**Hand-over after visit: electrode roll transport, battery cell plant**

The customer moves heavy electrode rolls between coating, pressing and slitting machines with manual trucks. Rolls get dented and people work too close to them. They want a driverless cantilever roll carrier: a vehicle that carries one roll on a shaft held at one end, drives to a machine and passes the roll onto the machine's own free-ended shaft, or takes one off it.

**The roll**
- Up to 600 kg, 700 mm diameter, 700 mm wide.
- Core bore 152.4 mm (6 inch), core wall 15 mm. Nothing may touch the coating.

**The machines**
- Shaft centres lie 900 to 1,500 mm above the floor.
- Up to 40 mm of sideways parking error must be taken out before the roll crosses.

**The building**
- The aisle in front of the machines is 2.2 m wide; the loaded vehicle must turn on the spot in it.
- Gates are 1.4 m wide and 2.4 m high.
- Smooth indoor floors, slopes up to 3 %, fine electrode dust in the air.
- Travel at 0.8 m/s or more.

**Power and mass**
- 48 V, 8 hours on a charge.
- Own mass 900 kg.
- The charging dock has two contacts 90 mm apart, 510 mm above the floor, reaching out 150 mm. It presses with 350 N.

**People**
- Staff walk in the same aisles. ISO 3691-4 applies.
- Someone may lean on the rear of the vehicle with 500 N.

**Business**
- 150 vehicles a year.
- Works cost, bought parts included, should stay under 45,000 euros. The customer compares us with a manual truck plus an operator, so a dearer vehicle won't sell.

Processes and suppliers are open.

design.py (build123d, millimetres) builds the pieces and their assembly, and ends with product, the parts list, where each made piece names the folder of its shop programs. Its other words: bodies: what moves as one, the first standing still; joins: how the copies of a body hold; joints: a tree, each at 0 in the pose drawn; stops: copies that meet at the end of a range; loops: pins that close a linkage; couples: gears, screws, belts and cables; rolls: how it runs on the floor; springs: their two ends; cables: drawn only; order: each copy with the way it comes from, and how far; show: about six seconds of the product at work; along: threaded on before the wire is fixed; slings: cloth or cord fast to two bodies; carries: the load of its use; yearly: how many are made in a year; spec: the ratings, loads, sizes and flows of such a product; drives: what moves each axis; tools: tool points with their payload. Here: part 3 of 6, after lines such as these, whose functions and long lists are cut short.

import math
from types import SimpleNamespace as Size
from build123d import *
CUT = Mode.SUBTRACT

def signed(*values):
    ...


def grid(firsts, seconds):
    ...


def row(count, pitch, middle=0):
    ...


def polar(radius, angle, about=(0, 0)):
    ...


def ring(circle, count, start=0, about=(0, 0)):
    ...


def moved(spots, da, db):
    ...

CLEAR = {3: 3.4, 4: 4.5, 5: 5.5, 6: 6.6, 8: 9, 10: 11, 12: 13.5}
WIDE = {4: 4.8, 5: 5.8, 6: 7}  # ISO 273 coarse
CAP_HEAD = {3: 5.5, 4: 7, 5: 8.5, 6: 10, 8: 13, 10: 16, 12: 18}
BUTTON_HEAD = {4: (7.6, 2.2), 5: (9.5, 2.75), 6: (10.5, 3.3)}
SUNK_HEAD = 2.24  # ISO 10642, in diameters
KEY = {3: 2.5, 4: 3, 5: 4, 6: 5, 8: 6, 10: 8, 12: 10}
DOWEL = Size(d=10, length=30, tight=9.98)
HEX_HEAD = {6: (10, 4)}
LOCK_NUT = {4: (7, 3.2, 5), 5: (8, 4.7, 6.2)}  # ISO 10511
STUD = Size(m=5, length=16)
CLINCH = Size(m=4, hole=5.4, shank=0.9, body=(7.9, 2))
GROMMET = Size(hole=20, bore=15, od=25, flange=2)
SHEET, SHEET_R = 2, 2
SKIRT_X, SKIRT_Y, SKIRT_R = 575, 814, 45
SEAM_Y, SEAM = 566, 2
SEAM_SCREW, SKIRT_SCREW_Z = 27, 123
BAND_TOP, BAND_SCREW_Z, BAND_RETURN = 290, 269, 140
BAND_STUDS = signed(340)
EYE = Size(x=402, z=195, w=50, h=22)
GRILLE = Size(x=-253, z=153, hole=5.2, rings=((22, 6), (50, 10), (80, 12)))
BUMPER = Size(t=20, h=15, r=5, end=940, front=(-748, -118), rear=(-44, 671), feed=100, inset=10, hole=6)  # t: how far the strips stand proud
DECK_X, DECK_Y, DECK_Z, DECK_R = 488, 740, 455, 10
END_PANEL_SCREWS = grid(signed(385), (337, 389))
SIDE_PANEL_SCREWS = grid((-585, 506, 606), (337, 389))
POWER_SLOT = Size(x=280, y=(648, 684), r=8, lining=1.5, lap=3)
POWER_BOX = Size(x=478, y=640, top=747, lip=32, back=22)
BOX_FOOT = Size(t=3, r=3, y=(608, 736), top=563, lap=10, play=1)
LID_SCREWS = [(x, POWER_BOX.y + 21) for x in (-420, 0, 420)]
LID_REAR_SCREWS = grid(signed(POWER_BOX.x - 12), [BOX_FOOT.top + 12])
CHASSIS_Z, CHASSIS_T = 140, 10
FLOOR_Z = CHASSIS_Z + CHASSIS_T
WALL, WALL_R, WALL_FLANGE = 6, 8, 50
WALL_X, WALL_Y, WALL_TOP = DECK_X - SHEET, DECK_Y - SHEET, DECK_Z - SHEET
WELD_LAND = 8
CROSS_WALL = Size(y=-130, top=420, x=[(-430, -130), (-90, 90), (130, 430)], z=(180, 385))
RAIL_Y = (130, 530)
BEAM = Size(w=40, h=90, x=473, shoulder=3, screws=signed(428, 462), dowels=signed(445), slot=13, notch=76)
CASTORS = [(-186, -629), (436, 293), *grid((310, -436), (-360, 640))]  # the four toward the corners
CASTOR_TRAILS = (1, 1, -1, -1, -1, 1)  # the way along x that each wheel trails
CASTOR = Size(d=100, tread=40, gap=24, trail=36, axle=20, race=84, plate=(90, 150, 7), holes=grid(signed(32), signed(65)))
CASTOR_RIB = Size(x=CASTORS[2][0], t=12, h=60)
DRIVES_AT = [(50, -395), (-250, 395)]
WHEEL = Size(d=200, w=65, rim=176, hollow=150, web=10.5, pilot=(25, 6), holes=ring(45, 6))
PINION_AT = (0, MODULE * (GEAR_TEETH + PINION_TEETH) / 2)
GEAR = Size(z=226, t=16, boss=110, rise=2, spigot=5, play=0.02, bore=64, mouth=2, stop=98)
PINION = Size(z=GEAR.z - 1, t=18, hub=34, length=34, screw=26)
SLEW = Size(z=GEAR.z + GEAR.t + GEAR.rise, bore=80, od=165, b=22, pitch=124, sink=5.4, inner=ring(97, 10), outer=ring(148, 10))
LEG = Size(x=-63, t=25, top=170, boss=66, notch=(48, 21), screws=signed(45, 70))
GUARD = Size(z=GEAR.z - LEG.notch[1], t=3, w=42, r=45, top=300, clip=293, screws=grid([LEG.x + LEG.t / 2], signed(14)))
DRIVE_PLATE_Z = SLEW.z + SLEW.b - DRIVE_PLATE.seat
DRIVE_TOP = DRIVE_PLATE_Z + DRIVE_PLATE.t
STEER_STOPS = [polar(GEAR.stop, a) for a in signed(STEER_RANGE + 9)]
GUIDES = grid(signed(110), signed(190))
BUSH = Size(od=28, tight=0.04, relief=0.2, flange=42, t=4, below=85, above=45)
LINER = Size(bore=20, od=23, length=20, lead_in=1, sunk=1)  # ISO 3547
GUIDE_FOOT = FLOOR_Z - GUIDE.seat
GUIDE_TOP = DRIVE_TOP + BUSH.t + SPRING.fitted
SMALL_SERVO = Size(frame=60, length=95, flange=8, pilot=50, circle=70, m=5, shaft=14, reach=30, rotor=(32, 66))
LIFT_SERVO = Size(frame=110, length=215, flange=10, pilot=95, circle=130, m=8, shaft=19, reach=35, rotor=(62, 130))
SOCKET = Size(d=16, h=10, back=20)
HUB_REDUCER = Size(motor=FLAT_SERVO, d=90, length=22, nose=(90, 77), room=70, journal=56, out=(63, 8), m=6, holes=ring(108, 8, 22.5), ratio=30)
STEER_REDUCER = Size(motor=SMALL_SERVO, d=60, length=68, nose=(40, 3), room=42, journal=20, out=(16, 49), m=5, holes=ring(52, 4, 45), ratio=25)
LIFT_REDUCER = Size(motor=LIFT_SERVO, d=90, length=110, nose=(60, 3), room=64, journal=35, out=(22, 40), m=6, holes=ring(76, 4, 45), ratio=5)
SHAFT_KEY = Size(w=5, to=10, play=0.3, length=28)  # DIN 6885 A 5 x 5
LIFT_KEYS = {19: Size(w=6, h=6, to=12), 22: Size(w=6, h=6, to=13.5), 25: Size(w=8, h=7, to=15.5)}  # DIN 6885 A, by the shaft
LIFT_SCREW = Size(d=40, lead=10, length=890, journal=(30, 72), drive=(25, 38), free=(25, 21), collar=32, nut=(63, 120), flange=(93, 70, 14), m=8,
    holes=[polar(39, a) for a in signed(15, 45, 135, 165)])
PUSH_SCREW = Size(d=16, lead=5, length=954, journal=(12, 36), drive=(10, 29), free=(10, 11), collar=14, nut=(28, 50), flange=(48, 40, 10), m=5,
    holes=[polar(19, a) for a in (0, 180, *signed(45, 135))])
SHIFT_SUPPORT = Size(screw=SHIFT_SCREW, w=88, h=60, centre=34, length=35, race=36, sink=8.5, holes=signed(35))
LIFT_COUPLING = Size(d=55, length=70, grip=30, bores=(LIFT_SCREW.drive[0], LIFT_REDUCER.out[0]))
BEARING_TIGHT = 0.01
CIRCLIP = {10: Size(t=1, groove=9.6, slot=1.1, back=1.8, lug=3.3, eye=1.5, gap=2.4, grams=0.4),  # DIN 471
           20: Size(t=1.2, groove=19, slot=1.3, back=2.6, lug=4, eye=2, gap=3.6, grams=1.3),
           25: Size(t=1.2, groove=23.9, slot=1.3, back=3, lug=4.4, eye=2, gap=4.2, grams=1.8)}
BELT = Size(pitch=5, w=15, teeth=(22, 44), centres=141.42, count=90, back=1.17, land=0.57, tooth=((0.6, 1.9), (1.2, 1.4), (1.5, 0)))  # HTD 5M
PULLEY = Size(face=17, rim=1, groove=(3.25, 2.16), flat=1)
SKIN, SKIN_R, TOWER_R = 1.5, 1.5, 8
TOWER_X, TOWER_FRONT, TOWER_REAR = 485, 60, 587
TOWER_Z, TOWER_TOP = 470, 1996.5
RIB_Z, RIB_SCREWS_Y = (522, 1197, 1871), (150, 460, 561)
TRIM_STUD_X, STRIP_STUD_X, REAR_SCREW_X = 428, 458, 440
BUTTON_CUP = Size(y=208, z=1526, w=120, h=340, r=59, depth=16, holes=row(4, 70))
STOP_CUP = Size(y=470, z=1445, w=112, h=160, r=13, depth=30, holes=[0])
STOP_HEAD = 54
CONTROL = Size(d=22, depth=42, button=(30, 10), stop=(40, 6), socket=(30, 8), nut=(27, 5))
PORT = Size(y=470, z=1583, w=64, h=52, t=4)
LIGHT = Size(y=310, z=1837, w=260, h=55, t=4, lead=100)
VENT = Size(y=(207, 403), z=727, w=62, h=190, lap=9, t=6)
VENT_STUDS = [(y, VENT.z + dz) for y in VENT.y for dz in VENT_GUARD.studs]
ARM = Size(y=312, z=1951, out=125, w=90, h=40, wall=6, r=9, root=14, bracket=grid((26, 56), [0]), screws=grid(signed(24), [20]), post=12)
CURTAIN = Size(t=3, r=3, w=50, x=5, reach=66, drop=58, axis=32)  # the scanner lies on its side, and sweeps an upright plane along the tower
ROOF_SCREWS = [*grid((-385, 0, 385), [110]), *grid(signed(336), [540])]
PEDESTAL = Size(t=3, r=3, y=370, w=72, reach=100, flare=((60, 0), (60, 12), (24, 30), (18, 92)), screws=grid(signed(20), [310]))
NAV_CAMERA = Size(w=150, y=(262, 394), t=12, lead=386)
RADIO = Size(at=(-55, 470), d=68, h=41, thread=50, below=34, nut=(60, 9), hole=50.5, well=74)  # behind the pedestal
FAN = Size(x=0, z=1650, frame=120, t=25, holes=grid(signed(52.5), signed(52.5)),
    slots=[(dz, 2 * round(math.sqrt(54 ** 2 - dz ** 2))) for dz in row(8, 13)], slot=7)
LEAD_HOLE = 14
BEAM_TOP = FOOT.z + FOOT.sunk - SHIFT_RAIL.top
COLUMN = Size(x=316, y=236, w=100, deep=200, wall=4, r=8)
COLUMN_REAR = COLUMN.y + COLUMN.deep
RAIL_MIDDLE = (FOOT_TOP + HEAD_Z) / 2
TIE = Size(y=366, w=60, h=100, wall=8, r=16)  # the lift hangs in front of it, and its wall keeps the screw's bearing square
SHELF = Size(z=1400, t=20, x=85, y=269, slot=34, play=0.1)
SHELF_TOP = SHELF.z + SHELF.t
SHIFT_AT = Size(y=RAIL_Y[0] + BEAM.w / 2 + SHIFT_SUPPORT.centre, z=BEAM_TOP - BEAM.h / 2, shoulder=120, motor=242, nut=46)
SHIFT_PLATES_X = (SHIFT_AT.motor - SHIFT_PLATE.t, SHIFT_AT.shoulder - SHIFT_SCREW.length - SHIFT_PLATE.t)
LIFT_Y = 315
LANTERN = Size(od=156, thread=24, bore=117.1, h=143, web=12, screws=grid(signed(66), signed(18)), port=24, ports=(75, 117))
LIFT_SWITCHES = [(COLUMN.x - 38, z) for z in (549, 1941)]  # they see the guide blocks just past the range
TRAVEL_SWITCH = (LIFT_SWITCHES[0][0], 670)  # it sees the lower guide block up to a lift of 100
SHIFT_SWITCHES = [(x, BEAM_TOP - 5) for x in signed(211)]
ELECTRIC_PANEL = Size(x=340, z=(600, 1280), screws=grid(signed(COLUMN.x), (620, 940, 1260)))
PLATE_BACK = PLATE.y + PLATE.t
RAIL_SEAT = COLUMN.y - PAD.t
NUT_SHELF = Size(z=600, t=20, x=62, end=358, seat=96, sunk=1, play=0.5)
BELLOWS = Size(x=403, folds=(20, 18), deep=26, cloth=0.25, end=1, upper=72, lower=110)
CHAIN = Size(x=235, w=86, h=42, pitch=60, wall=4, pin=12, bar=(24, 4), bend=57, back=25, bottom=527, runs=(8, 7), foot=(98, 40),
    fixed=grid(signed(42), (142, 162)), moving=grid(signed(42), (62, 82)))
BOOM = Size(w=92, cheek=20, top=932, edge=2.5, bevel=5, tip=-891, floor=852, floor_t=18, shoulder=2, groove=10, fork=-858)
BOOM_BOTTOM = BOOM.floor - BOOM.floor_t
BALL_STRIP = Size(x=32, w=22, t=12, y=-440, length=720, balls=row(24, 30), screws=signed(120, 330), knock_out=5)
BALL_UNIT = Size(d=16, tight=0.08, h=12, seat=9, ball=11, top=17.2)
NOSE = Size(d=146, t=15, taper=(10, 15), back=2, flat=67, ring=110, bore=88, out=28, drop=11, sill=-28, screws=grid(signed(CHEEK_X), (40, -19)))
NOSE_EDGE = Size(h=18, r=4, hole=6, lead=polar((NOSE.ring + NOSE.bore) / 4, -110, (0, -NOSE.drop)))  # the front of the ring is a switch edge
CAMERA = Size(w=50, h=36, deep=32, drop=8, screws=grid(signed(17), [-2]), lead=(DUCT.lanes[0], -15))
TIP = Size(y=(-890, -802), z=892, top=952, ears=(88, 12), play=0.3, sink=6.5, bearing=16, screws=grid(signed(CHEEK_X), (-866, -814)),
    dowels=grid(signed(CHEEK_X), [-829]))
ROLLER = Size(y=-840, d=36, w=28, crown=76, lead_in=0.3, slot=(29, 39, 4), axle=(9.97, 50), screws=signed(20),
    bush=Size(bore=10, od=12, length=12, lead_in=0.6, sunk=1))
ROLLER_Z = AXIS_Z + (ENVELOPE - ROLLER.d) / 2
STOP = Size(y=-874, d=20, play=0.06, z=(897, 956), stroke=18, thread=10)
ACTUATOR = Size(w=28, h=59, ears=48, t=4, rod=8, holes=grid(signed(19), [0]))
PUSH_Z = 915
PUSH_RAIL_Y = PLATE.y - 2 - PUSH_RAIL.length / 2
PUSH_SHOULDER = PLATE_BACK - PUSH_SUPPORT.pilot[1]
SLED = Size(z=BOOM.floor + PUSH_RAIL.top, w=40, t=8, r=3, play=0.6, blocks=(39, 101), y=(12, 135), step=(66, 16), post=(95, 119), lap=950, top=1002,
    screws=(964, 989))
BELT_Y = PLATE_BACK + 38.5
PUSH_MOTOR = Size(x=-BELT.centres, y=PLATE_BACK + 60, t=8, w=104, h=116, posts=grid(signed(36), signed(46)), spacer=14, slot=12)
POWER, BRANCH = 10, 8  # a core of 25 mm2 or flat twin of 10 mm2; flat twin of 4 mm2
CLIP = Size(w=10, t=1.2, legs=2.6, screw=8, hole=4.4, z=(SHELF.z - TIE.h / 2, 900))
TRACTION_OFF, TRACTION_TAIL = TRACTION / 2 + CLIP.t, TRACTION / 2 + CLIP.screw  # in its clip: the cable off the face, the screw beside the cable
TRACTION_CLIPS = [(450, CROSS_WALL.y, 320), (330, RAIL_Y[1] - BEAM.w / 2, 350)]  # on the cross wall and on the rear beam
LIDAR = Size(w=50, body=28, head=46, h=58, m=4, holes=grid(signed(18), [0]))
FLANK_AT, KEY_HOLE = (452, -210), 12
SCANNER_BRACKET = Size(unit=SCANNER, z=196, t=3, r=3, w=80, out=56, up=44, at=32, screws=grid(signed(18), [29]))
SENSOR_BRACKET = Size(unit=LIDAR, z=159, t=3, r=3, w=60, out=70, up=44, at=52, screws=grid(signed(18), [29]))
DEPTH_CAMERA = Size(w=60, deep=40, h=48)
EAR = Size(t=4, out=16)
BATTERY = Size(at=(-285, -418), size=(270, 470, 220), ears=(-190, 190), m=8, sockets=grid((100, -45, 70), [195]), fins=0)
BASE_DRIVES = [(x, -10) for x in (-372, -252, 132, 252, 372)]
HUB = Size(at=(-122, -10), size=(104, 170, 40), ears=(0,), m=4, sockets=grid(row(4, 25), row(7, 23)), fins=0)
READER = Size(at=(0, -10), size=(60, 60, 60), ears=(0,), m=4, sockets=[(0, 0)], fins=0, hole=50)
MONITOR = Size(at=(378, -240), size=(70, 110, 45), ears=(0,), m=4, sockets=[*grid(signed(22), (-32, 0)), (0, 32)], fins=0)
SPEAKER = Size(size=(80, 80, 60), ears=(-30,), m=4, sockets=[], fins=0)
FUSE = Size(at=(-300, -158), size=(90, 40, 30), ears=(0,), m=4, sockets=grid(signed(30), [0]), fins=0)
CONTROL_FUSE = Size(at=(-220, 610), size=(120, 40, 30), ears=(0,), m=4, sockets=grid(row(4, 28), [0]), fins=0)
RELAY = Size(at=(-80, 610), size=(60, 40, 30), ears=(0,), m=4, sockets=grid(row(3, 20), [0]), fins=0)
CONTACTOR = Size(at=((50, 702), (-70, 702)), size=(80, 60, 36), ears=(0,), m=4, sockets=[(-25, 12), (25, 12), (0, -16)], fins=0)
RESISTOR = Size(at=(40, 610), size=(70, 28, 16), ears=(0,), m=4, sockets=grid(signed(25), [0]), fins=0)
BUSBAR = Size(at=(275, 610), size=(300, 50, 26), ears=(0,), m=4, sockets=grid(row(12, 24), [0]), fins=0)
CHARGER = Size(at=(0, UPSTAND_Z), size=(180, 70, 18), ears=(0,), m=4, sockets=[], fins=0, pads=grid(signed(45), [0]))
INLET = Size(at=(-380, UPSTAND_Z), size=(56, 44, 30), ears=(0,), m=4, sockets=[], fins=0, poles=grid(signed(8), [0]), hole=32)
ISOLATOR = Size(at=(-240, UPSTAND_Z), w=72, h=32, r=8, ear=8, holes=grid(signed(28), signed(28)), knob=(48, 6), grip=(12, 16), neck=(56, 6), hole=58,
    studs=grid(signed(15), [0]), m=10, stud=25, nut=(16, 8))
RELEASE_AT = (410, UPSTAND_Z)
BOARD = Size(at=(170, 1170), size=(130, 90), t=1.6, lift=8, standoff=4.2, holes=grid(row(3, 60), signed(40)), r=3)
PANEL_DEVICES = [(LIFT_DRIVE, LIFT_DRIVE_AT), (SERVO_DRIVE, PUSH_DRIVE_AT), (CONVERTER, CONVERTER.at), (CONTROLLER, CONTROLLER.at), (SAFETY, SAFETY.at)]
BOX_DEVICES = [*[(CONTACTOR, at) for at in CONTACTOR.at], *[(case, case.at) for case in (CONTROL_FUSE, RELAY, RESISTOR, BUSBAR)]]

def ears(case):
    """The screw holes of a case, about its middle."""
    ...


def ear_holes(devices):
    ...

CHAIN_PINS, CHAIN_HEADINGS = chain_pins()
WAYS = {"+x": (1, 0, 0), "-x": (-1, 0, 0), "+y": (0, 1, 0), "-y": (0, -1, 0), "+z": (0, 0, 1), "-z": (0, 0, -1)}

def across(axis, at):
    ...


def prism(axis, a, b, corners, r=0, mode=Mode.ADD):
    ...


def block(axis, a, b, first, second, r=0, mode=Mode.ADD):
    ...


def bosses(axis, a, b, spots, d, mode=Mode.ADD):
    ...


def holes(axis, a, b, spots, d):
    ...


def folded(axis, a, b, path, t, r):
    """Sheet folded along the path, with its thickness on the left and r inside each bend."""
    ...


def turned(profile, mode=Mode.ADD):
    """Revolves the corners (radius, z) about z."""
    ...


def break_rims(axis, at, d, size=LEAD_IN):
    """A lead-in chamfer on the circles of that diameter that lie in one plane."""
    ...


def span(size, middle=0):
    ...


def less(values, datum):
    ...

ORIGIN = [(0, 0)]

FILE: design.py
def make_scanner_arm():
    """Origin: lower edge of the face that lies on the panel."""
    a = ARM
    with BuildPart() as arm:
        block("z", 0, a.h, (0, a.out), span(a.w))
        block("z", a.wall, a.h, (a.root, a.out - a.wall), span(a.w - 2 * a.wall), a.r, CUT)
        holes("z", 0, a.wall, a.bracket, CLEAR[4])
        holes("x", 0, a.out, a.screws, CLEAR[6])  # the key passes through the outer wall
    return arm.part


def make_curtain_bracket():
    """Origin as the scanner arm, under which it hangs."""
    c = CURTAIN
    with BuildPart() as bracket:
        folded("y", *span(c.w), [(c.reach, 0), (c.x, 0), (c.x, -c.drop)], c.t, c.r)
        holes("z", -c.t, 0, ARM.bracket, 4)
        holes("x", c.x, c.x + c.t, moved(LIDAR.holes, 0, -c.axis), CLEAR[LIDAR.m])
        holes("x", c.x, c.x + c.t, [(0, -c.axis)], LEAD_HOLE)
    return bracket.part


def make_electrical_panel():
    """Origin: lower edge of the face that lies on the columns."""
    p, own = ELECTRIC_PANEL, lambda spots: moved(spots, 0, -ELECTRIC_PANEL.z[0])
    with BuildPart() as panel:
        block("y", 0, SHEET, signed(p.x), less(p.z, p.z[0]), WELD_LAND)
        holes("y", 0, SHEET, own(p.screws), WIDE[4])
        holes("y", 0, SHEET, own(ear_holes(PANEL_DEVICES)), CLINCH.hole)
        holes("y", 0, SHEET, own(moved(BOARD.holes, *BOARD.at)), BOARD.standoff)
    return panel.part


def make_io_board():
    with BuildPart() as board:
        block("z", 0, BOARD.t, span(BOARD.size[0]), span(BOARD.size[1]), BOARD.r)
        holes("z", 0, BOARD.t, BOARD.holes, 3.2)
    return board.part


# Bought units

RUN = 0.05  # running gap inside a bought unit


def hexagon(a, b, flats, mode=Mode.ADD):
    with BuildSketch(across("z", a)) as section:
        RegularPolygon(flats / 2, 6, major_radius=False)
    extrude(section.sketch, amount=b - a, mode=mode)


def make_screw(standard, m, length):
    with BuildPart() as screw:
        if standard == "ISO4026":
            bosses("z", -length, 0, ORIGIN, m)
            hexagon(0, -m / 2, m / 2, CUT)
        elif standard == "ISO7380":
            d, h = BUTTON_HEAD[m]
            turned([(0, -length), (m / 2, -length), (m / 2, 0), (d / 2, 0), (d / 2, h / 6), (0.4 * d, 0.6 * h), (d / 4, h), (0, h)])
            hexagon(h, 0.4 * h, KEY[m] - 1, CUT)
        elif standard == "ISO4017":
            bosses("z", -length, 0, ORIGIN, m)
            hexagon(0, HEX_HEAD[m][1], HEX_HEAD[m][0])
        elif standard == "ISO10642":
            r = SUNK_HEAD * m / 2
            turned([(0, -length), (m / 2, -length), (m / 2, m / 2 - r), (r, 0), (0, 0)])
            hexagon(0, -0.4 * m, KEY[m] - 1, CUT)
        else:
            turned([(0, -length), (m / 2, -length), (m / 2, 0), (CAP_HEAD[m] / 2, 0), (CAP_HEAD[m] / 2, m), (0, m)])
            hexagon(m, m / 2, KEY[m], CUT)
    return screw.part


def make_sleeve(od, bore, a, b):
    """Washers, spacers, studs and other plain rounds."""
    with BuildPart() as sleeve:
        bosses("z", a, b, ORIGIN, od)
        if bore:
            holes("z", a, b, ORIGIN, bore)
    return sleeve.part


def make_dowel(d=DOWEL.d, length=DOWEL.length):
    with BuildPart() as dowel:
        bosses("z", 0, length, ORIGIN, d)
        chamfer(dowel.edges().filter_by(GeomType.CIRCLE), d / 10)
    return dowel.part


def make_liner(b):
    """A wrapped bush, with its joint at -y."""
    with BuildPart() as bush:
        bosses("z", 0, b.length, ORIGIN, b.od)
        chamfer(bush.edges().filter_by(GeomType.CIRCLE), b.lead_in, b.lead_in * math.tan(math.radians(20)), reference=bush.faces().filter_by(GeomType.CYLINDER)[0])
        holes("z", 0, b.length, ORIGIN, b.bore)
        for end in (0, b.length):
            break_rims("z", end, b.bore, (b.od - b.bore) / 10)
        block("z", 0, b.length, span(0.1 + 0.008 * b.od), (-b.od, 0), mode=CUT)
    return bush.part


def parallel_key(d, start, mode=Mode.ADD):
    """On a shaft along z, toward +x."""
    key = LIFT_KEYS[d]
    with BuildSketch(across("x", key.to - key.h)) as section:
        with Locations((0, start + SHAFT_KEY.length / 2)):
            SlotOverall(SHAFT_KEY.length, key.w, rotation=90)
    extrude(section.sketch, amount=key.h, dir=WAYS["+x"], mode=mode)


def keyway(d, a, b):
    block("z", a, b, (0, LIFT_KEYS[d].to + SHAFT_KEY.play), span(LIFT_KEYS[d].w + 0.02), mode=CUT)


def make_lift_key():
    """Origin as its screw."""
    with BuildPart() as key:
        parallel_key(LIFT_SCREW.drive[0], 2 - LIFT_SCREW.journal[1] - LIFT_SCREW.drive[1])
    return key.part


def make_bearing_ring(b, outer):
    edge, r = (b.od if outer else b.d) / 2, b.race / 2 + RUN * outer
    with BuildPart() as race:
        turned([(edge, 0), (r, 0), (r, b.b / 4), (r + b.b / 4, b.b / 2), (r, 0.75 * b.b), (r, b.b), (edge, b.b)])
    return race.part


def make_circlip(c):
    """It thins toward its lugs, which lie at -y."""
    r, eye_x = c.groove / 2, c.gap / 2 + c.eye
    with BuildPart() as clip:
        bosses("z", 0, c.t, [(0, 0.2 * c.back)], c.groove + 1.6 * c.back)
        block("z", 0, c.t, span(c.gap + 4 * c.eye), (-r - c.lug, 0))
        bosses("z", 0, c.t, ORIGIN, c.groove + 2 * c.lug, Mode.INTERSECT)
        holes("z", 0, c.t, ORIGIN, c.groove)
        block("z", 0, c.t, span(c.gap), (-2 * r, 0), mode=CUT)
        holes("z", 0, c.t, grid(signed(eye_x), [-math.sqrt((r + c.lug - c.eye) ** 2 - eye_x ** 2)]), c.eye)
    return clip.part


def make_lock_insert_nut(m=STUD.m):
    flats, h, top = LOCK_NUT[m]
    with BuildPart() as nut:
        hexagon(0, h, flats)
        bosses("z", h, top, ORIGIN, flats - 1)
        holes("z", 0, top, ORIGIN, m)
    return nut.part


def make_nut(m, flats, h):
    with BuildPart() as nut:
        hexagon(0, h, flats)
        holes("z", 0, h, ORIGIN, m)
    return nut.part


def make_clinch_nut():
    with BuildPart() as nut:
        bosses("z", 0, CLINCH.body[1], ORIGIN, CLINCH.body[0])
        bosses("z", -CLINCH.shank, 0, ORIGIN, CLINCH.hole)
        holes("z", -CLINCH.shank, CLINCH.body[1], ORIGIN, CLINCH.m)
    return nut.part


def make_grommet(sheet=SHEET):
    g = GROMMET
    with BuildPart() as grommet:
        for z in (0, -sheet - g.flange):
            bosses("z", z, z + g.flange, ORIGIN, g.od)
        fillet(grommet.edges().filter_by(GeomType.CIRCLE), 0.4 * g.flange)
        bosses("z", -sheet, 0, ORIGIN, g.hole)
        holes("z", -sheet - g.flange, g.flange, ORIGIN, g.bore)
        fillet([e for e in grommet.edges().filter_by(GeomType.CIRCLE) if abs(2 * e.radius - g.bore) < 0.01], 0.2 * g.flange)
    return grommet.part


def make_slot_grommet():
    g = POWER_SLOT

    def band(a, b, out, mode=Mode.ADD):
        block("z", a, b, signed(g.x + out), (g.y[0] - out, g.y[1] + out), g.r + out, mode)

    with BuildPart() as grommet:
        band(0, SHEET, 0)
        for z in (SHEET, -g.lining):
            band(z, z + g.lining, g.lap)
        band(-g.lining, SHEET + g.lining, -g.lining, CUT)
    return grommet.part


def make_cable_clip(d):
    """Origin: under the cable, which runs along y."""
    c, r = CLIP, d / 2 + CLIP.t
    with BuildPart() as clip:
        bosses("y", *span(c.w), [(0, r)], 2 * r)
        block("y", *span(c.w), (0, d / 2 + c.screw + c.w / 2), (0, c.legs))
        holes("y", *span(c.w), [(0, r)], d)
        holes("z", 0, c.legs, [(d / 2 + c.screw, 0)], c.hole)
    return clip.part


def make_castor_plate():
    c, top = CASTOR, CHASSIS_Z
    w, l, t = c.plate
    with BuildPart() as plate:
        block("z", top - t, top, span(w), span(l), 8)
        bosses("z", top - 2 * t, top - t, ORIGIN, c.race)
        bosses("z", top - 4 * t, top - 2 * t, ORIGIN, c.axle)
        holes("z", top - t, top, c.holes, CLEAR[8])
    return plate.part


def make_castor_fork():
    c = CASTOR
    top, low = CHASSIS_Z - 2 * c.plate[2] - RUN, c.d + 8
    with BuildPart() as fork:
        bosses("z", low, top, ORIGIN, c.race)
        prism("y", *span(c.gap - 1), [(-c.trail, low), (c.trail - c.axle, c.d / 2 - c.axle, 12), (c.trail + c.axle, c.d / 2 - c.axle, 12),
            (c.trail + c.axle, c.d * 0.7), (c.trail, low)])
        holes("z", CHASSIS_Z - 4 * c.plate[2] - RUN, top, ORIGIN, c.axle + 2 * RUN)
        holes("y", *span(c.gap), [(c.trail, c.d / 2)], c.axle + 2 * RUN)
    return fork.part


def make_castor_wheels():
    c = CASTOR
    inner, outer, r = c.gap / 2, c.gap / 2 + c.tread, c.d / 2
    half = [(c.axle / 2, inner), (r, inner, 5), (r, outer, 5), (0.7 * r, outer), (0.6 * r, outer - 8), (0.3 * r, outer - 8), (0.3 * r, outer), (0, outer)]
    with BuildPart() as wheels:
        turned(half + [(x, -z, *rest) for x, z, *rest in half[::-1]])
    return wheels.part


def make_drive_wheel():
    """Origin: the face that lies on the reducer's flange."""
    w = WHEEL
    with BuildPart() as wheel:
        bosses("z", w.web - w.w, w.web, ORIGIN, w.rim)
        holes("z", w.web - w.w, 0, ORIGIN, w.hollow)
        holes("z", 0, w.web, ORIGIN, w.pilot[0])
        holes("z", 0, w.web, w.holes, CLEAR[8])
    return wheel.part


def make_drive_tyre():
    w = WHEEL
    with BuildPart() as tyre:
        turned([(w.rim / 2, w.web - w.w), (w.d / 2, w.web - w.w, 5), (w.d / 2, w.web, 5), (w.rim / 2, w.web)])
    return tyre.part


def make_slewing_ring(outer):
    s, gap = SLEW, RUN if outer else 0
    edge, r = (s.od if outer else s.bore) / 2, s.pitch / 2 + gap
    with BuildPart() as race:
        turned([(edge, 0), (r, 0), (r, s.b / 4), (r + s.b / 5, s.b / 2), (r, 0.75 * s.b), (r, s.b), (edge, s.b)])
        holes("z", 0, s.b, s.outer if outer else s.inner, 5 if outer else CLEAR[5])
        if not outer:
            holes("z", s.b - s.sink, s.b, s.inner, 9.5)
    return race.part


def make_servo(s):
    """Stator, brake and encoder in their case. Origin: the flange, shaft toward -z, socket toward +x."""
    screws = ring(s.circle, 4, 45)
    with BuildPart() as case:
        block("z", 0, s.length, span(s.frame), span(s.frame), 4)
        holes("z", s.flange, s.length, screws, CAP_HEAD[s.m] + 2)
        for x, y in screws:
            block("z", s.flange, s.length, (x - math.copysign(s.m, x), 2 * x), (y - math.copysign(s.m, y), 2 * y), mode=CUT)
        holes("z", 0, s.flange, screws, CLEAR[s.m])
        bosses("z", -3, 0, ORIGIN, s.pilot - 2 * RUN)
        bosses("x", 0, s.frame / 2 + SOCKET.h, [(0, s.length - SOCKET.back)], SOCKET.d)
        holes("z", -3, 2 * s.flange + s.rotor[1] + 8, ORIGIN, s.shaft + 2 * RUN)
        holes("z", 2 * s.flange - 2 * RUN, 2 * s.flange + s.rotor[1] + 2 * RUN, ORIGIN, s.rotor[0] + 1)
    return case.part


def set_screw_flat(d, a, b):
    block("z", a, b, (d / 2 - PULLEY.flat, d), span(d), mode=CUT)


def make_rotor(s, flat=False):
    with BuildPart() as rotor:
        bosses("z", -s.reach, 2 * s.flange + s.rotor[1] + 7, ORIGIN, s.shaft)
        bosses("z", 2 * s.flange, 2 * s.flange + s.rotor[1], ORIGIN, s.rotor[0])
        break_rims("z", -s.reach, s.shaft)
        if flat:
            set_screw_flat(s.shaft, -s.reach, PULLEY.face - s.reach)
        if s is LIFT_SERVO:
            parallel_key(s.shaft, 2 - s.reach)
    return rotor.part


def carrier_z(g):
    return g.length - g.motor.reach - 24


def make_reducer(g):
    """Planetary case. Origin: the mounting face, output toward -z, motor on +z."""
    m = g.motor
    with BuildPart() as case:
        bosses("z", -g.nose[1], 0, ORIGIN, g.nose[0] - 2 * RUN)
        bosses("z", 0, g.length, ORIGIN, g.d)
        block("z", g.length - 22, g.length, span(m.frame), span(m.frame), 4)
        holes("z", g.length - 4, g.length, ORIGIN, m.pilot)
        holes("z", carrier_z(g), g.length, ORIGIN, g.room)
        holes("z", -g.nose[1], carrier_z(g), ORIGIN, g.journal + 2 * RUN)
        holes("z", g.length - 18, g.length, ring(m.circle, 4, 45), m.m)
        holes("z", 0, 14, g.holes, g.m)
    return case.part


def make_reducer_input(g):
    """Sun wheel with its clamping hub."""
    tip = g.length - g.motor.reach
    with BuildPart() as sun:
        bosses("z", carrier_z(g) + 4, tip - 4, ORIGIN, 12)
        bosses("z", tip - 4, g.length - 5, ORIGIN, g.motor.shaft + 14)
        holes("z", tip - 1, g.length, ORIGIN, g.motor.shaft)
        if g is LIFT_REDUCER:
            keyway(g.motor.shaft, tip, g.length)
    return sun.part


def make_reducer_output(g):
    """Planet carrier with its shaft or flange."""
    face, z = -g.nose[1] - 2 * RUN, carrier_z(g)
    end = -g.nose[1] - g.out[1]
    with BuildPart() as carrier:
        bosses("z", z + 2 * RUN, z + 19, ORIGIN, g.room - 1)
        bosses("z", face, z + 2 * RUN, ORIGIN, g.journal)
        bosses("z", end, face, ORIGIN, g.out[0] - (g is STEER_REDUCER) * 0.02)
        holes("z", z + 4 - RUN, z + 19, ORIGIN, 12 + 2 * RUN)
        if g is STEER_REDUCER:
            block("z", end + 2, end + 2 + SHAFT_KEY.length, (0, SHAFT_KEY.to), span(SHAFT_KEY.w - 0.02))
        if g is LIFT_REDUCER:
            parallel_key(g.out[0], end + 2)
        if g is HUB_REDUCER:
            bosses("z", end - WHEEL.pilot[1], end, ORIGIN, WHEEL.pilot[0] - RUN)
            holes("z", end, end + 16, WHEEL.holes, 8)
    return carrier.part


def rail_section(r, length, play, mode=Mode.ADD):
    w, waist = r.w / 2 + play, 0.37 * r.w + play
    half = [(w, 0), (w, 0.45 * r.h), (waist, 0.58 * r.h), (waist, 0.68 * r.h), (w, 0.8 * r.h), (w, r.h + play)]
    prism("x", *span(length), half + [(-y, z) for y, z in half[::-1]], mode=mode)


def make_rail(r):
    with BuildPart() as rail:
        rail_section(r, r.length, 0)
        holes("z", 0, r.h, grid(r.holes, [0]), CLEAR[r.m])
        holes("z", r.h - r.sink, r.h, grid(r.holes, [0]), CAP_HEAD[r.m] + 1)
    return rail.part


def make_rail_block(r):
    length, flange, body, t = r.block
    with BuildPart() as carriage:
        block("x", *span(0.75 * length), span(flange), (r.top - t, r.top))
        block("x", *span(length), span(body), (r.gap, r.top - 1))
        rail_section(r, length, 0.1, CUT)
        holes("z", r.top - t, r.top, r.pattern, r.tap)
    return carriage.part


def make_ball_screw(s, bearing):
    """Origin: the shoulder at the fixed bearing, thread toward +z. A circlip holds the floating bearing on its k5 seat."""
    end, seat, b, clip = -s.journal[1] - s.drive[1], bearing.d + BEARING_TIGHT, bearing.b, CIRCLIP[bearing.d]
    with BuildPart() as screw:
        bosses("z", 0, s.length - 3, ORIGIN, s.d)
        bosses("z", s.length - 3, s.length, ORIGIN, s.collar)
        bosses("z", -s.journal[1], 0, ORIGIN, s.journal[0])
        bosses("z", end, -s.journal[1], ORIGIN, s.drive[0])
        bosses("z", s.length, s.length + s.free[1], ORIGIN, seat)
        break_rims("z", end, s.drive[0])
        break_rims("z", s.length + s.free[1], seat)
        turned([(r, s.length + z) for r, z in ((clip.groove / 2, b), (seat, b), (seat, b + clip.slot), (clip.groove / 2, b + clip.slot))], CUT)
        if s is PUSH_SCREW:
            set_screw_flat(s.drive[0], end, end + PULLEY.face)
        if s is LIFT_SCREW:
            parallel_key(s.drive[0], end + 2, CUT)
    return screw.part


def make_ball_nut(s):
    """DIN 69051 form B. Origin: the seat of the flange, body toward +z."""
    d, flats, t = s.flange
    with BuildPart() as nut:
        bosses("z", -t, 0, ORIGIN, d)
        block("z", -t, 0, span(d), span(flats), mode=Mode.INTERSECT)
        bosses("z", 0, s.nut[1] - t, ORIGIN, s.nut[0])
        holes("z", -t, s.nut[1], ORIGIN, s.d + 0.4)
        holes("z", -t, 0, s.holes, CLEAR[s.m])
    return nut.part


def support_length(u):
    return u.length if u is SHIFT_SUPPORT else u.pilot[1] + u.flange[2]


def make_support(u):
    """Case of a pair of angular contact bearings; origin as its screw."""
    end = -support_length(u)
    with BuildPart() as case:
        if u is SHIFT_SUPPORT:
            top = u.h - u.centre
            block("z", end, 0, (-u.centre, top), span(u.w), 3)
            holes("x", -u.centre, top, grid(u.holes, [end / 2]), CLEAR[8])
            holes("x", top - u.sink, top, grid(u.holes, [end / 2]), CAP_HEAD[8] + 1)
        else:
            bosses("z", end, -u.pilot[1], ORIGIN, u.flange[0])
            block("z", end, 0, span(u.flange[1] + 1e-3), span(u.flange[1] + 1e-3), mode=Mode.INTERSECT)
            bosses("z", -u.pilot[1], 0, ORIGIN, u.pilot[0] - 2 * RUN)
            holes("z", end, 0, u.holes, CLEAR[u.m])
            holes("z", -u.pilot[1], 0, ORIGIN, u.race - 6 + 2 * RUN)
        holes("z", end, 0, ORIGIN, u.race - 6 + 2 * RUN)
        holes("z", end + 4 - RUN, RUN - 4, ORIGIN, u.race + 2 * RUN)
    return case.part


def make_support_races(u):
    """Inner rings and spacers of that pair."""
    end = -support_length(u)
    with BuildPart() as races:
        bosses("z", end - 1, 0, ORIGIN, u.race - 6)
        bosses("z", end + 4, -4, ORIGIN, u.race)
        holes("z", end - 1, 0, ORIGIN, u.screw.journal[0])
    return races.part


def lock_nut_span(u):
    return -u.screw.journal[1], -support_length(u) - 1


def make_lock_nut(u):
    with BuildPart() as nut:
        hexagon(*lock_nut_span(u), u.race - 4)
        holes("z", *lock_nut_span(u), ORIGIN, u.screw.journal[0])
    return nut.part


def make_coupling(c):
    with BuildPart() as coupling:
        bosses("z", 0, c.length, ORIGIN, c.d)
        holes("z", 0, c.grip + 1, ORIGIN, c.bores[0])
        holes("z", c.length - c.grip - 1, c.length, ORIGIN, c.bores[1])
        turned([(c.d / 2 - 1, c.grip), (c.d, c.grip), (c.d, c.length - c.grip), (c.d / 2 - 1, c.length - c.grip)], CUT)
        if c is LIFT_COUPLING:
            keyway(c.bores[0], 0, c.grip + 1)
            keyway(c.bores[1], c.length - c.grip - 1, c.length)
    return coupling.part


BELT_RADII = [n * BELT.pitch / (2 * math.pi) for n in BELT.teeth]
BELT_SLANT = math.asin((BELT_RADII[0] - BELT_RADII[1]) / BELT.centres)
BELT_RUN = BELT.centres * math.cos(BELT_SLANT)


def on_belt(s, h):
    """The point s along the belt, clockwise from the top of the small pulley, and h outside the pitch line."""
    (small, large), a = BELT_RADII, BELT_SLANT
    for start, radius, centre, wrap, angle in ((small, large, BELT.centres, math.pi - 2 * a, math.pi / 2 - a), (large, small, 0, 2 * math.pi, a - math.pi / 2)):
        if s < BELT_RUN:
            x, y = polar(start + h, math.degrees(angle), (BELT.centres - centre, 0))
            return x + s * math.sin(angle), y - s * math.cos(angle)
        s -= BELT_RUN
        if s < radius * wrap:
            return polar(radius + h, math.degrees(angle - s / radius), (centre, 0))
        s -= radius * wrap


PULLEY_TURNS = [math.degrees(math.pi / 2 - BELT_SLANT + BELT.pitch / 2 / BELT_RADII[0]),
    math.degrees(math.pi / 2 - BELT_SLANT - (BELT.pitch / 2 - BELT_RUN) % BELT.pitch / BELT_RADII[1])]


def make_belt():
    tooth = [(-u, h) for u, h in BELT.tooth[::-1]] + list(BELT.tooth)
    with BuildPart() as belt:
        with BuildSketch(across("z", -BELT.w / 2)):
            Polygon(*[on_belt(k * BELT.pitch / 2, BELT.back) for k in range(2 * BELT.count)], align=None)
            Polygon(*[on_belt((k + 0.5) * BELT.pitch + u, -BELT.land - h) for k in range(BELT.count) for u, h in tooth], align=None, mode=CUT)
        extrude(amount=BELT.w)
    return belt.part


PULLEY_BORES = (SMALL_SERVO.shaft, PUSH_SCREW.drive[0])


def make_pulley(k):
    r, face = BELT_RADII[k] - BELT.land, PULLEY.face / 2
    with BuildPart() as pulley:
        with BuildSketch(across("z", -face)):
            Circle(r)
            with PolarLocations(r, BELT.teeth[k]):
                Rectangle(2 * PULLEY.groove[1], PULLEY.groove[0], mode=CUT)
        extrude(amount=PULLEY.face)
        for side in (-1, 1):
            bosses("z", side * face, side * (face + PULLEY.rim), ORIGIN, 2 * r + 6)
        holes("z", -PULLEY.face, PULLEY.face, ORIGIN, PULLEY_BORES[k])
        holes("x", 0, r, ORIGIN, 5)
    return pulley.part

def make_bellows(ends, count):
    """Coated fabric, pleated between two end strips. The stiffener in each pleat isn't drawn"""
    b, height = BELLOWS, ends[1] - ends[0]
    step = (height - 2 * b.end) / (2 * count)
    wide = min(b.cloth * math.hypot(b.deep, step) / step, b.deep / 2)
    folds = [((b.deep - wide) * (k % 2), b.end + k * step) for k in range(2 * count + 1)]
    with BuildPart() as bellows:
        prism("x", -b.x, b.x, [(0, 0), *folds, (0, height), (b.deep, height), (b.deep, height - b.end), *[(y + wide, z) for y, z in folds[::-1]],
            (b.deep, b.end), (b.deep, 0)])
    return bellows.part


def chain_cheeks(y0, y1, inner):
    """Side plates from y0 to y1: the outer pair has eyes at y0, the inner pair pins at y1."""
    c = CHAIN
    for side in (-1, 1):
        out, joint, bore = (side * (c.w / 2 - k * c.wall) for k in (0, 1, 2))
        faces = (bore, joint - side * 0.15) if inner else (joint + side * 0.15, out)
        block("x", *faces, (y0, y1), span(c.h))
        bosses("x", *faces, [(y1 if inner else y0, 0)], c.h)
        if inner:
            bosses("x", bore, out, [(y1, 0)], c.pin)
        else:
            holes("x", *faces, [(y0, 0)], c.pin + 0.3)


def make_chain_link():
    """Origin: its eyes; its pins lie one pitch along y."""
    c, middle = CHAIN, CHAIN.pitch / 2
    with BuildPart() as link:
        block("x", *span(c.w), span(c.pitch - c.h - 6, middle), span(c.h))
        block("x", *span(c.w - 4 * c.wall), span(c.bar[0], middle), span(c.h))
        block("y", 0, c.pitch, span(c.w - 4 * c.wall), span(c.h - 2 * c.bar[1]), mode=CUT)
        chain_cheeks(0, middle, False)
        chain_cheeks(middle, c.pitch, True)
    return link.part


def make_chain_end(fixed):
    """Origin: its pivot. The fixed end has pins and reaches to -y, the moving end has eyes; both have a foot on -z."""
    c, way, screws = CHAIN, -1 if fixed else 1, CHAIN.fixed if fixed else CHAIN.moving
    root, (near, far) = way * (c.h / 2 + 3), (way * y for y in span(c.foot[1], sum(y for x, y in screws) / len(screws)))
    with BuildPart() as end:
        block("x", *span(c.w), sorted((root, near)), span(c.h))
        block("y", root, near, span(c.w - 4 * c.wall), (c.bar[1] - c.h / 2, c.h), mode=CUT)
        block("z", -c.h / 2, c.bar[1] - c.h / 2, span(c.foot[0]), sorted((near, far)))
        chain_cheeks(*sorted((0, root + way)), fixed)
        holes("z", -c.h / 2, 0, [(x, way * y) for x, y in screws], CLEAR[4])
    return end.part


def make_bumper(length):
    """Switch strip; origin at the skirt's lower outer edge. It lies on the skirt's tongue."""
    b = BUMPER
    with BuildPart() as strip:
        prism("y", *span(length), [(0, 0), (0, -b.h), (b.t, -b.h, b.r), (b.t, 0, b.r)])
    return strip.part


def make_case(case):
    """An electrical unit on its mounting face, with ears, cooling fins and keyed sockets."""
    l, w, h = case.size
    with BuildPart() as unit:
        block("z", 0, h, span(l), span(w), 4)
        for x, y in ears(case):
            block("z", 0, EAR.t, span(EAR.out + 4, x - math.copysign(2, x)), span(EAR.out + 2, y))
        holes("z", 0, EAR.t, ears(case), CLEAR[case.m])
        for x in row(case.fins, l / (case.fins + 1)):
            for side in (-1, 1):
                block("z", EAR.t, h, span(l / (case.fins + 1) / 2, x), (side * (w / 2 - 5), side * w), mode=CUT)
        if case.sockets:
            bosses("z", h, h + SOCKET.h, case.sockets, SOCKET.d)
        if case is CHARGER:
            bosses("z", h, h + 3, case.pads, w * 0.7)
        if case is INLET:
            holes("z", h / 2, h, case.poles, POWER)
        if case is SPEAKER:
            turned([(0, h), (0.45 * w, h), (w / 8, h - 14), (0, h - 10)], CUT)
    return unit.part


def make_isolator():
    """Origin: the face that lies on the box. Its neck and its two studs, with their nuts, reach through the cut-out."""
    s, knob = ISOLATOR, ISOLATOR.h + ISOLATOR.knob[1]
    with BuildPart() as switch:
        block("z", 0, s.h, span(s.w), span(s.w), s.r)
        bosses("z", s.h, knob, ORIGIN, s.knob[0])
        block("z", knob, knob + s.grip[1], span(s.grip[0]), span(s.knob[0] - 4), 4)
        bosses("z", -s.neck[1], 0, ORIGIN, s.neck[0])
        bosses("z", -s.stud, 0, s.studs, s.m)
        with BuildSketch(across("z", -s.neck[1])):
            with Locations(*s.studs):
                RegularPolygon(s.nut[0] / 2, 6, major_radius=False)
        extrude(amount=-s.nut[1])
        holes("z", 0, s.h, s.holes, CLEAR[4])
        holes("z", s.ear, s.h, s.holes, CAP_HEAD[4] + 2)
    return switch.part


def make_radio():
    """Origin: the face that lies on the roof hatch."""
    r = RADIO
    with BuildPart() as radio:
        turned([(0, -r.below), (r.thread / 2, -r.below), (r.thread / 2, 0), (r.d / 2, 0), (r.d / 2, r.h, 12), (0, r.h)])
    return radio.part


def make_nose_edge():
    """Origin: the face that is bonded to the nose's ring."""
    e, inner, outer = NOSE_EDGE, NOSE.bore / 2, NOSE.ring / 2
    with BuildPart() as edge:
        turned([(inner, 0), (outer, 0), (outer, e.h, e.r), (inner, e.h, e.r)])
    return edge.part


def make_scanner(s):
    """It hangs from z = 0, optics down, and sweeps a plane square to z."""
    with BuildPart() as scanner:
        block("z", -s.body, 0, span(s.w), span(s.w), 4)
        turned([(0, -s.body), (s.head / 2, -s.body), (s.head / 2 - 2, -s.h, 3), (0, -s.h)])
        bosses("z", 0, 8, ORIGIN, 10)
        holes("z", -10, 0, s.holes, s.m)
    return scanner.part


def make_depth_camera():
    c = DEPTH_CAMERA
    with BuildPart() as camera:
        block("z", 0, c.h, span(c.w), span(c.deep), 3)
        holes("y", -c.deep / 2, 2 - c.deep / 2, grid(signed(14), [EYE.z - SENSOR_BRACKET.z - SENSOR_BRACKET.t]), 12)
        bosses("z", c.h, c.h + 6, ORIGIN, 10)
        holes("z", 0, 10, LIDAR.holes, 4)
    return camera.part


def make_docking_camera():
    """Origin as the nose, on the floor of its ring."""
    c = CAMERA
    with BuildPart() as camera:
        block("y", -c.deep, 0, span(c.w), span(c.h, -c.drop), 3)
        holes("y", -c.deep, 1.5 - c.deep, [(0, -c.drop)], 20)
        bosses("y", 0, 6, [c.lead], 10)
        holes("y", 0, -10, c.screws, 4)
    return camera.part


def make_navigation_camera():
    c = NAV_CAMERA
    with BuildPart() as camera:
        block("z", 0, c.t, span(c.w), c.y, 10)
        holes("z", c.t - 1, c.t, [(0, sum(c.y) / 2)], 40)
        bosses("z", -6, 0, [(0, c.lead)], 10)
        holes("z", 0, 8, PEDESTAL.screws, 4)
    return camera.part


def make_panel_control(head, rise):
    """A 22 mm one-piece control with a plug behind; origin on the panel's face."""
    with BuildPart() as control:
        bosses("z", -CONTROL.depth, 0, ORIGIN, CONTROL.d)
        turned([(0, 0), (head / 2, 0), (head / 2, rise, 1.5), (0, rise)])
    return control.part


def make_stop_head():
    with BuildPart() as head:
        turned([(0, 0), (9, 0), (9, 8), (STOP_HEAD / 2, 8, 1.5), (STOP_HEAD / 2, 26, 10), (0, 26)])
    return head.part


def make_service_port():
    with BuildPart() as port:
        block("z", 0, PORT.t, span(PORT.w), span(PORT.h), 5)
        bosses("z", -CONTROL.depth, 0, ORIGIN, CONTROL.d)
    return port.part


def make_light_bar():
    with BuildPart() as bar:
        block("z", 0, LIGHT.t, span(LIGHT.w), span(LIGHT.h), 3)
    return bar.part


def make_fan():
    f = FAN
    with BuildPart() as fan:
        block("z", 0, f.t, span(f.frame), span(f.frame), 6)
        holes("z", 0, f.t, ORIGIN, f.frame - 6)
        bosses("z", 2, f.t, ORIGIN, f.frame / 3)
        with BuildSketch(across("z", f.t - 3)):
            with PolarLocations(0, 2, 45, 180):
                Rectangle(f.frame, 6)
        extrude(amount=3)
        with Locations((0, 0, f.t / 2 - 1)), PolarLocations(0.3 * f.frame, 7):
            Box(0.3 * f.frame, 26, 1.5, rotation=(35, 0, 0))
        holes("z", 0, f.t, f.holes, 4)
    return fan.part


def make_proximity_switch(s):
    with BuildPart() as switch:
        block("z", 0, s.t, span(s.l), span(s.w), 2)
        holes("z", 0, s.t, grid(s.holes, [0]), CLEAR[4])
        holes("z", s.t - s.sink, s.t, grid(s.holes, [0]), 8)
    return switch.part


def make_buffer(b):
    with BuildPart() as buffer:
        bosses("z", 0, b.h, ORIGIN, b.d)
        bosses("z", -b.stud, 0, ORIGIN, b.m)
        holes("z", b.h - b.m, b.h, ORIGIN, b.m)
    return buffer.part


def make_ball_unit():
    u = BALL_UNIT
    with BuildPart() as unit:
        bosses("z", 0, u.h, ORIGIN, u.d)
        with Locations((0, 0, u.top - u.ball / 2)):
            Sphere(u.ball / 2)
    return unit.part


def make_stop_actuator():
    """It hangs from z = 0. Its lead is moulded on, and leaves the rear face in line with the boom's duct."""
    a = ACTUATOR
    with BuildPart() as case:
        block("z", -a.h, 0, span(a.w), span(a.w), 3)
        block("z", -a.t, 0, span(a.ears), span(a.w / 2), 3)
        holes("z", -a.t, 0, a.holes, CLEAR[4])
        holes("z", 4 - a.h, 0, ORIGIN, a.rod + 2 * RUN)
    return case.part


def make_stop_rod():
    a, seat = ACTUATOR, STOP.z[0] - TIP.z
    with BuildPart() as rod:
        bosses("z", 6 - a.h, seat, ORIGIN, a.rod)
        bosses("z", seat, seat + STOP.thread, ORIGIN, 6)
    return rod.part


# Where every copy stands

def at(point, z="+z", x=None):
    """A place whose own z and x run the given ways."""
    return Location(Plane(point, WAYS[x or ("+y" if z[1] == "x" else "+x")], WAYS[z]))


def on(way, level, spots, x=None):
    """Places on a face that looks the given way."""
    k = "xyz".index(way[1])
    return [at((*spot[:k], level, *spot[k:]), way, x) for spot in spots]


def within(frames, places):
    return [frame * place for frame in frames for place in places]


def twice(*places):
    """As given, then half a turn about the vehicle."""
    return within((Pos(), Rot(0, 0, 180)), places)


def raised(places, by):
    return within(places, [Pos(0, 0, by)])


def left_and_right(x, spots):
    """Places on the tower's sides with their own y upward, right first."""
    return on("+x", x, spots, "+y") + on("-x", -x, spots, "-y")


UNITS = [Pos(*spot) * Rot(0, 0, turn) for spot, turn in zip(DRIVES_AT, (0, 180))]
GUIDE_BUSHES = within(UNITS, on("+z", DRIVE_TOP, GUIDES))
GUARD_CLIPS = within(UNITS, on("-x", TRACTION_OFF, [(0, GUARD.clip)]))
FIXED_CLIPS = [at(point, "-y") for point in TRACTION_CLIPS]
HUB_FACES = within(UNITS, [at((LEG.x, 0, WHEEL.d / 2), "-x", "+z")])
HUB_MOTORS = raised(HUB_FACES, HUB_REDUCER.length)
WHEELS = within(UNITS, [at((LEG.x + HUB_REDUCER.nose[1] + HUB_REDUCER.out[1], 0, WHEEL.d / 2), "+x", "+z")])
STEER_FACES = within(UNITS, [at((*PINION_AT, DRIVE_TOP), "+z", "+y")])
STEER_MOTORS = within(raised(STEER_FACES, STEER_REDUCER.length), [Rot(0, 0, 90)])
CASTOR_PLACES = on("+z", 0, CASTORS)
CASTOR_FORKS = [place * Rot(0, 0, 90 - 90 * trail) for place, trail in zip(CASTOR_PLACES, CASTOR_TRAILS)]
SHIFT_LINE = [at((SHIFT_AT.shoulder, SHIFT_AT.y, SHIFT_AT.z), "-x")]
SHIFT_NUT_SEAT = [at((SHIFT_AT.nut, SHIFT_AT.y, SHIFT_AT.z), "-x", "+z")]
SHIFT_MOTOR, SHIFT_MOTOR_PLATE, SHIFT_BLOCK = (on("+x", x, [(SHIFT_AT.y, SHIFT_AT.z)]) for x in (SHIFT_AT.motor, *SHIFT_PLATES_X))
LIFT_LINE = [at((0, LIFT_Y, SHELF.z), "-z")]
LIFT_NUT_SEAT = [Pos(0, LIFT_Y, NUT_SHELF.z)]
LIFT_FACE = [at((0, LIFT_Y, SHELF_TOP + LANTERN.h), "+z", "+y")]
LIFT_MOTOR = raised(LIFT_FACE, LIFT_REDUCER.length)
LIFT_RAILS = [at((x, RAIL_SEAT, RAIL_MIDDLE), "-y", way) for x, way in zip(signed(COLUMN.x), ("-z", "+z"))]
SHIFT_RAILS = on("+z", BEAM_TOP, grid([0], RAIL_Y))
PUSH_RAILS = on("+z", BOOM.floor, [(0, PUSH_RAIL_Y)], "+y")
PUSH_LINE = on("-y", PUSH_SHOULDER, [(0, PUSH_Z)])
PUSH_NUT_SEAT = on("-y", SLED.post[1], [(0, PUSH_Z)], "+z")
PUSH_SERVO = on("+y", PUSH_MOTOR.y, [(PUSH_MOTOR.x, PUSH_Z)], "+z")
BELT_PLANE = at((PUSH_MOTOR.x, BELT_Y, PUSH_Z), "+y")
PULLEYS = [BELT_PLANE * Pos(k * BELT.centres, 0) * Rot(0, 0, PULLEY_TURNS[k]) for k in (0, 1)]
STRIPS = [at((x, BALL_STRIP.y, BOOM.top), "+z", way) for x, way in zip(signed(BALL_STRIP.x), ("-x", "+x"))]
TIP_AT = [Pos(0, STOP.y, TIP.z)]
ROLLER_AT = on("+x", 0, [(ROLLER.y, ROLLER_Z)])
CAMERA_Y = BOOM.tip - NOSE.t
CHAIN_PLACES = [Pos(CHAIN.x, *pin) * Rot(heading, 0, 0) for pin, heading in zip(CHAIN_PINS, [*CHAIN_HEADINGS, CHAIN_HEADINGS[-1]])]
BASE_SCANNERS = twice(Pos(0, -WALL_Y - SCANNER_BRACKET.at, SCANNER_BRACKET.z))
FLANK_SCANNERS = twice(*on("+z", CHASSIS_Z, [FLANK_AT], "+y"))
DEPTH_CAMERAS = twice(*on("+z", SENSOR_BRACKET.z + SENSOR_BRACKET.t, grid(signed(EYE.x), [-WALL_Y - SENSOR_BRACKET.at])))
ARMS = [at((TOWER_X, ARM.y, ARM.z)), at((-TOWER_X, ARM.y, ARM.z), "+z", "-x")]
CURTAIN_SCANNERS = within(ARMS, on("-x", CURTAIN.x + CURTAIN.t, [(0, -CURTAIN.axis)]))
SWITCH_PLACES = on("-y", RAIL_Y[0] - BEAM.w / 2, SHIFT_SWITCHES), on("-y", COLUMN.y, [*LIFT_SWITCHES, TRAVEL_SWITCH], "+z")
BOX_FACE, PANEL_FACE, REAR_FACE = POWER_BOX.y + SHEET, COLUMN_REAR + SHEET, TOWER_REAR - SKIN
BUTTONS = on("+x", TOWER_X - BUTTON_CUP.depth, grid([BUTTON_CUP.y], less(BUTTON_CUP.holes, -BUTTON_CUP.z)))
STOP_BUTTONS = left_and_right(TOWER_X - STOP_CUP.depth, [(STOP_CUP.y, STOP_CUP.z)])
PORT_AT = on("+x", TOWER_X, [(PORT.y, PORT.z)])
BOX_BACK = BOX_FOOT.y[1]
ISOLATOR_AT, RELEASE = (on("+y", BOX_BACK, [spot]) for spot in (ISOLATOR.at, RELEASE_AT))
RADIO_AT = on("+z", TOWER_TOP + SHEET, [RADIO.at])
VENTS, VENT_STUD_PLACES = (left_and_right(TOWER_X, spots) for spots in (grid(VENT.y, [VENT.z]), VENT_STUDS))
DUCT_COVER = [Pos(0, PUSH_RAIL_Y, BOOM_BOTTOM)]
BAND_STUD_PLACES = twice(*on("-y", -DECK_Y, grid(BAND_STUDS, [BAND_SCREW_Z])))
TRIM_STUD_PLACES = on("-y", TOWER_FRONT, grid(signed(TRIM_STUD_X), RIB_Z))
STRIP_STUD_PLACES = on("-y", TOWER_FRONT, grid(signed(STRIP_STUD_X), RIB_Z))
SKIRT_WASHERS = twice(*on("+x", SKIRT_X, grid(signed(*row(2, 2 * SEAM_SCREW, SEAM_Y)), [SKIRT_SCREW_Z])),
    *on("+x", DECK_X, grid(signed(*row(2, 2 * SEAM_SCREW, SEAM_Y)), [BAND_SCREW_Z])))
DECK_WASHERS = twice(*on("+x", DECK_X, SIDE_PANEL_SCREWS), *on("-y", -DECK_Y, END_PANEL_SCREWS))
TOWER_WASHERS = left_and_right(TOWER_X, grid(RIB_SCREWS_Y, RIB_Z))
ROOF_WASHERS = on("+z", TOWER_TOP, ROOF_SCREWS) + on("+y", TOWER_REAR, grid(signed(REAR_SCREW_X), RIB_Z[1:]))
LOW_WASHERS = on("+y", TOWER_REAR, grid(signed(REAR_SCREW_X), RIB_Z[:1]))  # these face the power box: a spanner turns their bolts from the side
CLIP_NAMES = ("Motor cable clip", "Trunk clip", "Safety lead clip")
BOARD_AT = on("+y", PANEL_FACE + BOARD.lift, [BOARD.at])


def behind(places, by):
    """On the far side of a wall that thick."""
    return within(places, [Pos(0, 0, -by) * Rot(180, 0, 0)])


def over(frames, level, spots):
    return within(frames, on("+z", level, spots))


def under(frames, level, spots):
    return within(frames, on("-z", level, spots))


def in_both_ends(frames, a, b, liner):
    return within(frames, [at((0, 0, a + liner.sunk + liner.length), "-z"), Pos(0, 0, b - liner.sunk - liner.length)])


def loop_ends(xs, lift=0):
    """On the tower tie, then on the back of the lift plate."""
    return raised(on("-y", TIE.y, grid(xs, CLIP.z[:1])) + on("+y", PLATE_BACK, grid(xs, CLIP.z[1:])), lift)


def motor_screws(frames, servo):
    return over(frames, servo.flange, ring(servo.circle, 4, 45))


def rail_screws(frames, rail):
    return over(frames, rail.h - rail.sink, grid(rail.holes, [0]))


PLACES = {
    # chassis
    "Chassis plate": [Pos(0, 0, CHASSIS_Z)],
    "Side wall": twice(Pos(WALL_X, 0, FLOOR_Z)),
    "End wall": twice(Pos(0, -WALL_Y, FLOOR_Z)),
    "Cross wall": [Pos(0, CROSS_WALL.y, FLOOR_Z)],
    "Castor rib": [Pos(CASTOR_RIB.x, CROSS_WALL.y, FLOOR_Z)],
    "Beam post": [at((side * (WALL_X - WALL), y, FLOOR_Z), "+z", way) for side, way in ((1, "+x"), (-1, "-x")) for y in RAIL_Y],
    "Skirt bracket": twice(*on("+z", FLOOR_Z, grid([SKIRT_X - SHEET], signed(SEAM_Y)))),
    "Castor plate": CASTOR_PLACES,
    "Castor fork": CASTOR_FORKS,
    "Castor wheel": within(CASTOR_FORKS, [at((CASTOR.trail, 0, CASTOR.d / 2), "+y")]),
    "Guide post": over(UNITS, GUIDE_FOOT, GUIDES),
    "Suspension spring": over(UNITS, DRIVE_TOP + BUSH.t, GUIDES),
    "Spring cap": over(UNITS, GUIDE_TOP, GUIDES),
    # drive units
    "Drive plate": raised(UNITS, DRIVE_PLATE_Z),
    "Guide bush": GUIDE_BUSHES,
    "Guide liner": in_both_ends(GUIDE_BUSHES, -BUSH.below, BUSH.above, LINER),
    "Steering stop": over(UNITS, DRIVE_TOP - DOWEL.length, STEER_STOPS),
    "Slewing outer ring": raised(UNITS, SLEW.z),
    "Slewing inner ring": raised(UNITS, SLEW.z),
    "Steering gear": raised(UNITS, GEAR.z),
    "Steering dowel": over(UNITS, GEAR.z, [(GEAR.stop, 0)]),
    "Steering pinion": raised(STEER_FACES, PINION.z - DRIVE_TOP),
    "Steering reducer": STEER_FACES,
    "Steering reducer input": STEER_FACES,
    "Steering reducer output": STEER_FACES,
    "Steering motor": STEER_MOTORS,
    "Steering rotor": STEER_MOTORS,
    "Wheel leg": within(UNITS, [Pos(LEG.x, 0, WHEEL.d / 2)]),
    "Cable guard": raised(UNITS, GUARD.z),
    "Guard clip": GUARD_CLIPS,
    "Traction clip": FIXED_CLIPS,
    "Hub reducer": HUB_FACES,
    "Hub reducer input": HUB_FACES,
    "Hub reducer output": HUB_FACES,
    "Traction motor": HUB_MOTORS,
    "Traction rotor": HUB_MOTORS,
    "Drive wheel": WHEELS,
    "Drive tyre": WHEELS,
    # electrics of the base
    "Battery": on("+z", FLOOR_Z, [BATTERY.at]),
    "Main fuse": on("+z", FLOOR_Z, [FUSE.at]),
    "Base servo drive": on("+z", FLOOR_Z, BASE_DRIVES),
    "Signal hub": on("+z", FLOOR_Z, [HUB.at]),
    "Code reader": on("+z", FLOOR_Z, [READER.at]),
    "Motion monitor": on("+z", FLOOR_Z, [MONITOR.at]),
    "Sensor bracket": twice(*on("+z", SENSOR_BRACKET.z, grid(signed(EYE.x), [-WALL_Y]))),
    "Scanner bracket": twice(Pos(0, -WALL_Y, SCANNER_BRACKET.z)),
    "Base scanner": BASE_SCANNERS,
    "Flank scanner": FLANK_SCANNERS,
    "Depth camera": DEPTH_CAMERAS,
    "Speaker": on("-y", -WALL_Y, [(GRILLE.x, GRILLE.z)], "-x"),
    "Box foot": [Pos(0, 0, DECK_Z)],
    "Power box": [Pos(0, POWER_BOX.y, DECK_Z + BOX_FOOT.t)],
    "Box clinch nut": on("-y", POWER_BOX.y, ear_holes(BOX_DEVICES)) + on("-z", POWER_BOX.top - 2 * SHEET, LID_SCREWS) + on("-y", WALL_Y - SHEET,
        LID_REAR_SCREWS),
    "Power box lid": [Pos(0, DECK_Y, POWER_BOX.top)],
    "Control fuse": on("+y", BOX_FACE, [CONTROL_FUSE.at]),
    "Precharge relay": on("+y", BOX_FACE, [RELAY.at]),
    "Contactor": on("+y", BOX_FACE, CONTACTOR.at),
    "Precharge resistor": on("+y", BOX_FACE, [RESISTOR.at]),
    "Distribution block": on("+y", BOX_FACE, [BUSBAR.at]),
    "Charging contacts": on("+y", BOX_BACK, [CHARGER.at]),
    "Charging socket": on("+y", BOX_BACK, [INLET.at]),
    "Isolator": ISOLATOR_AT,
    "Brake release socket": RELEASE,
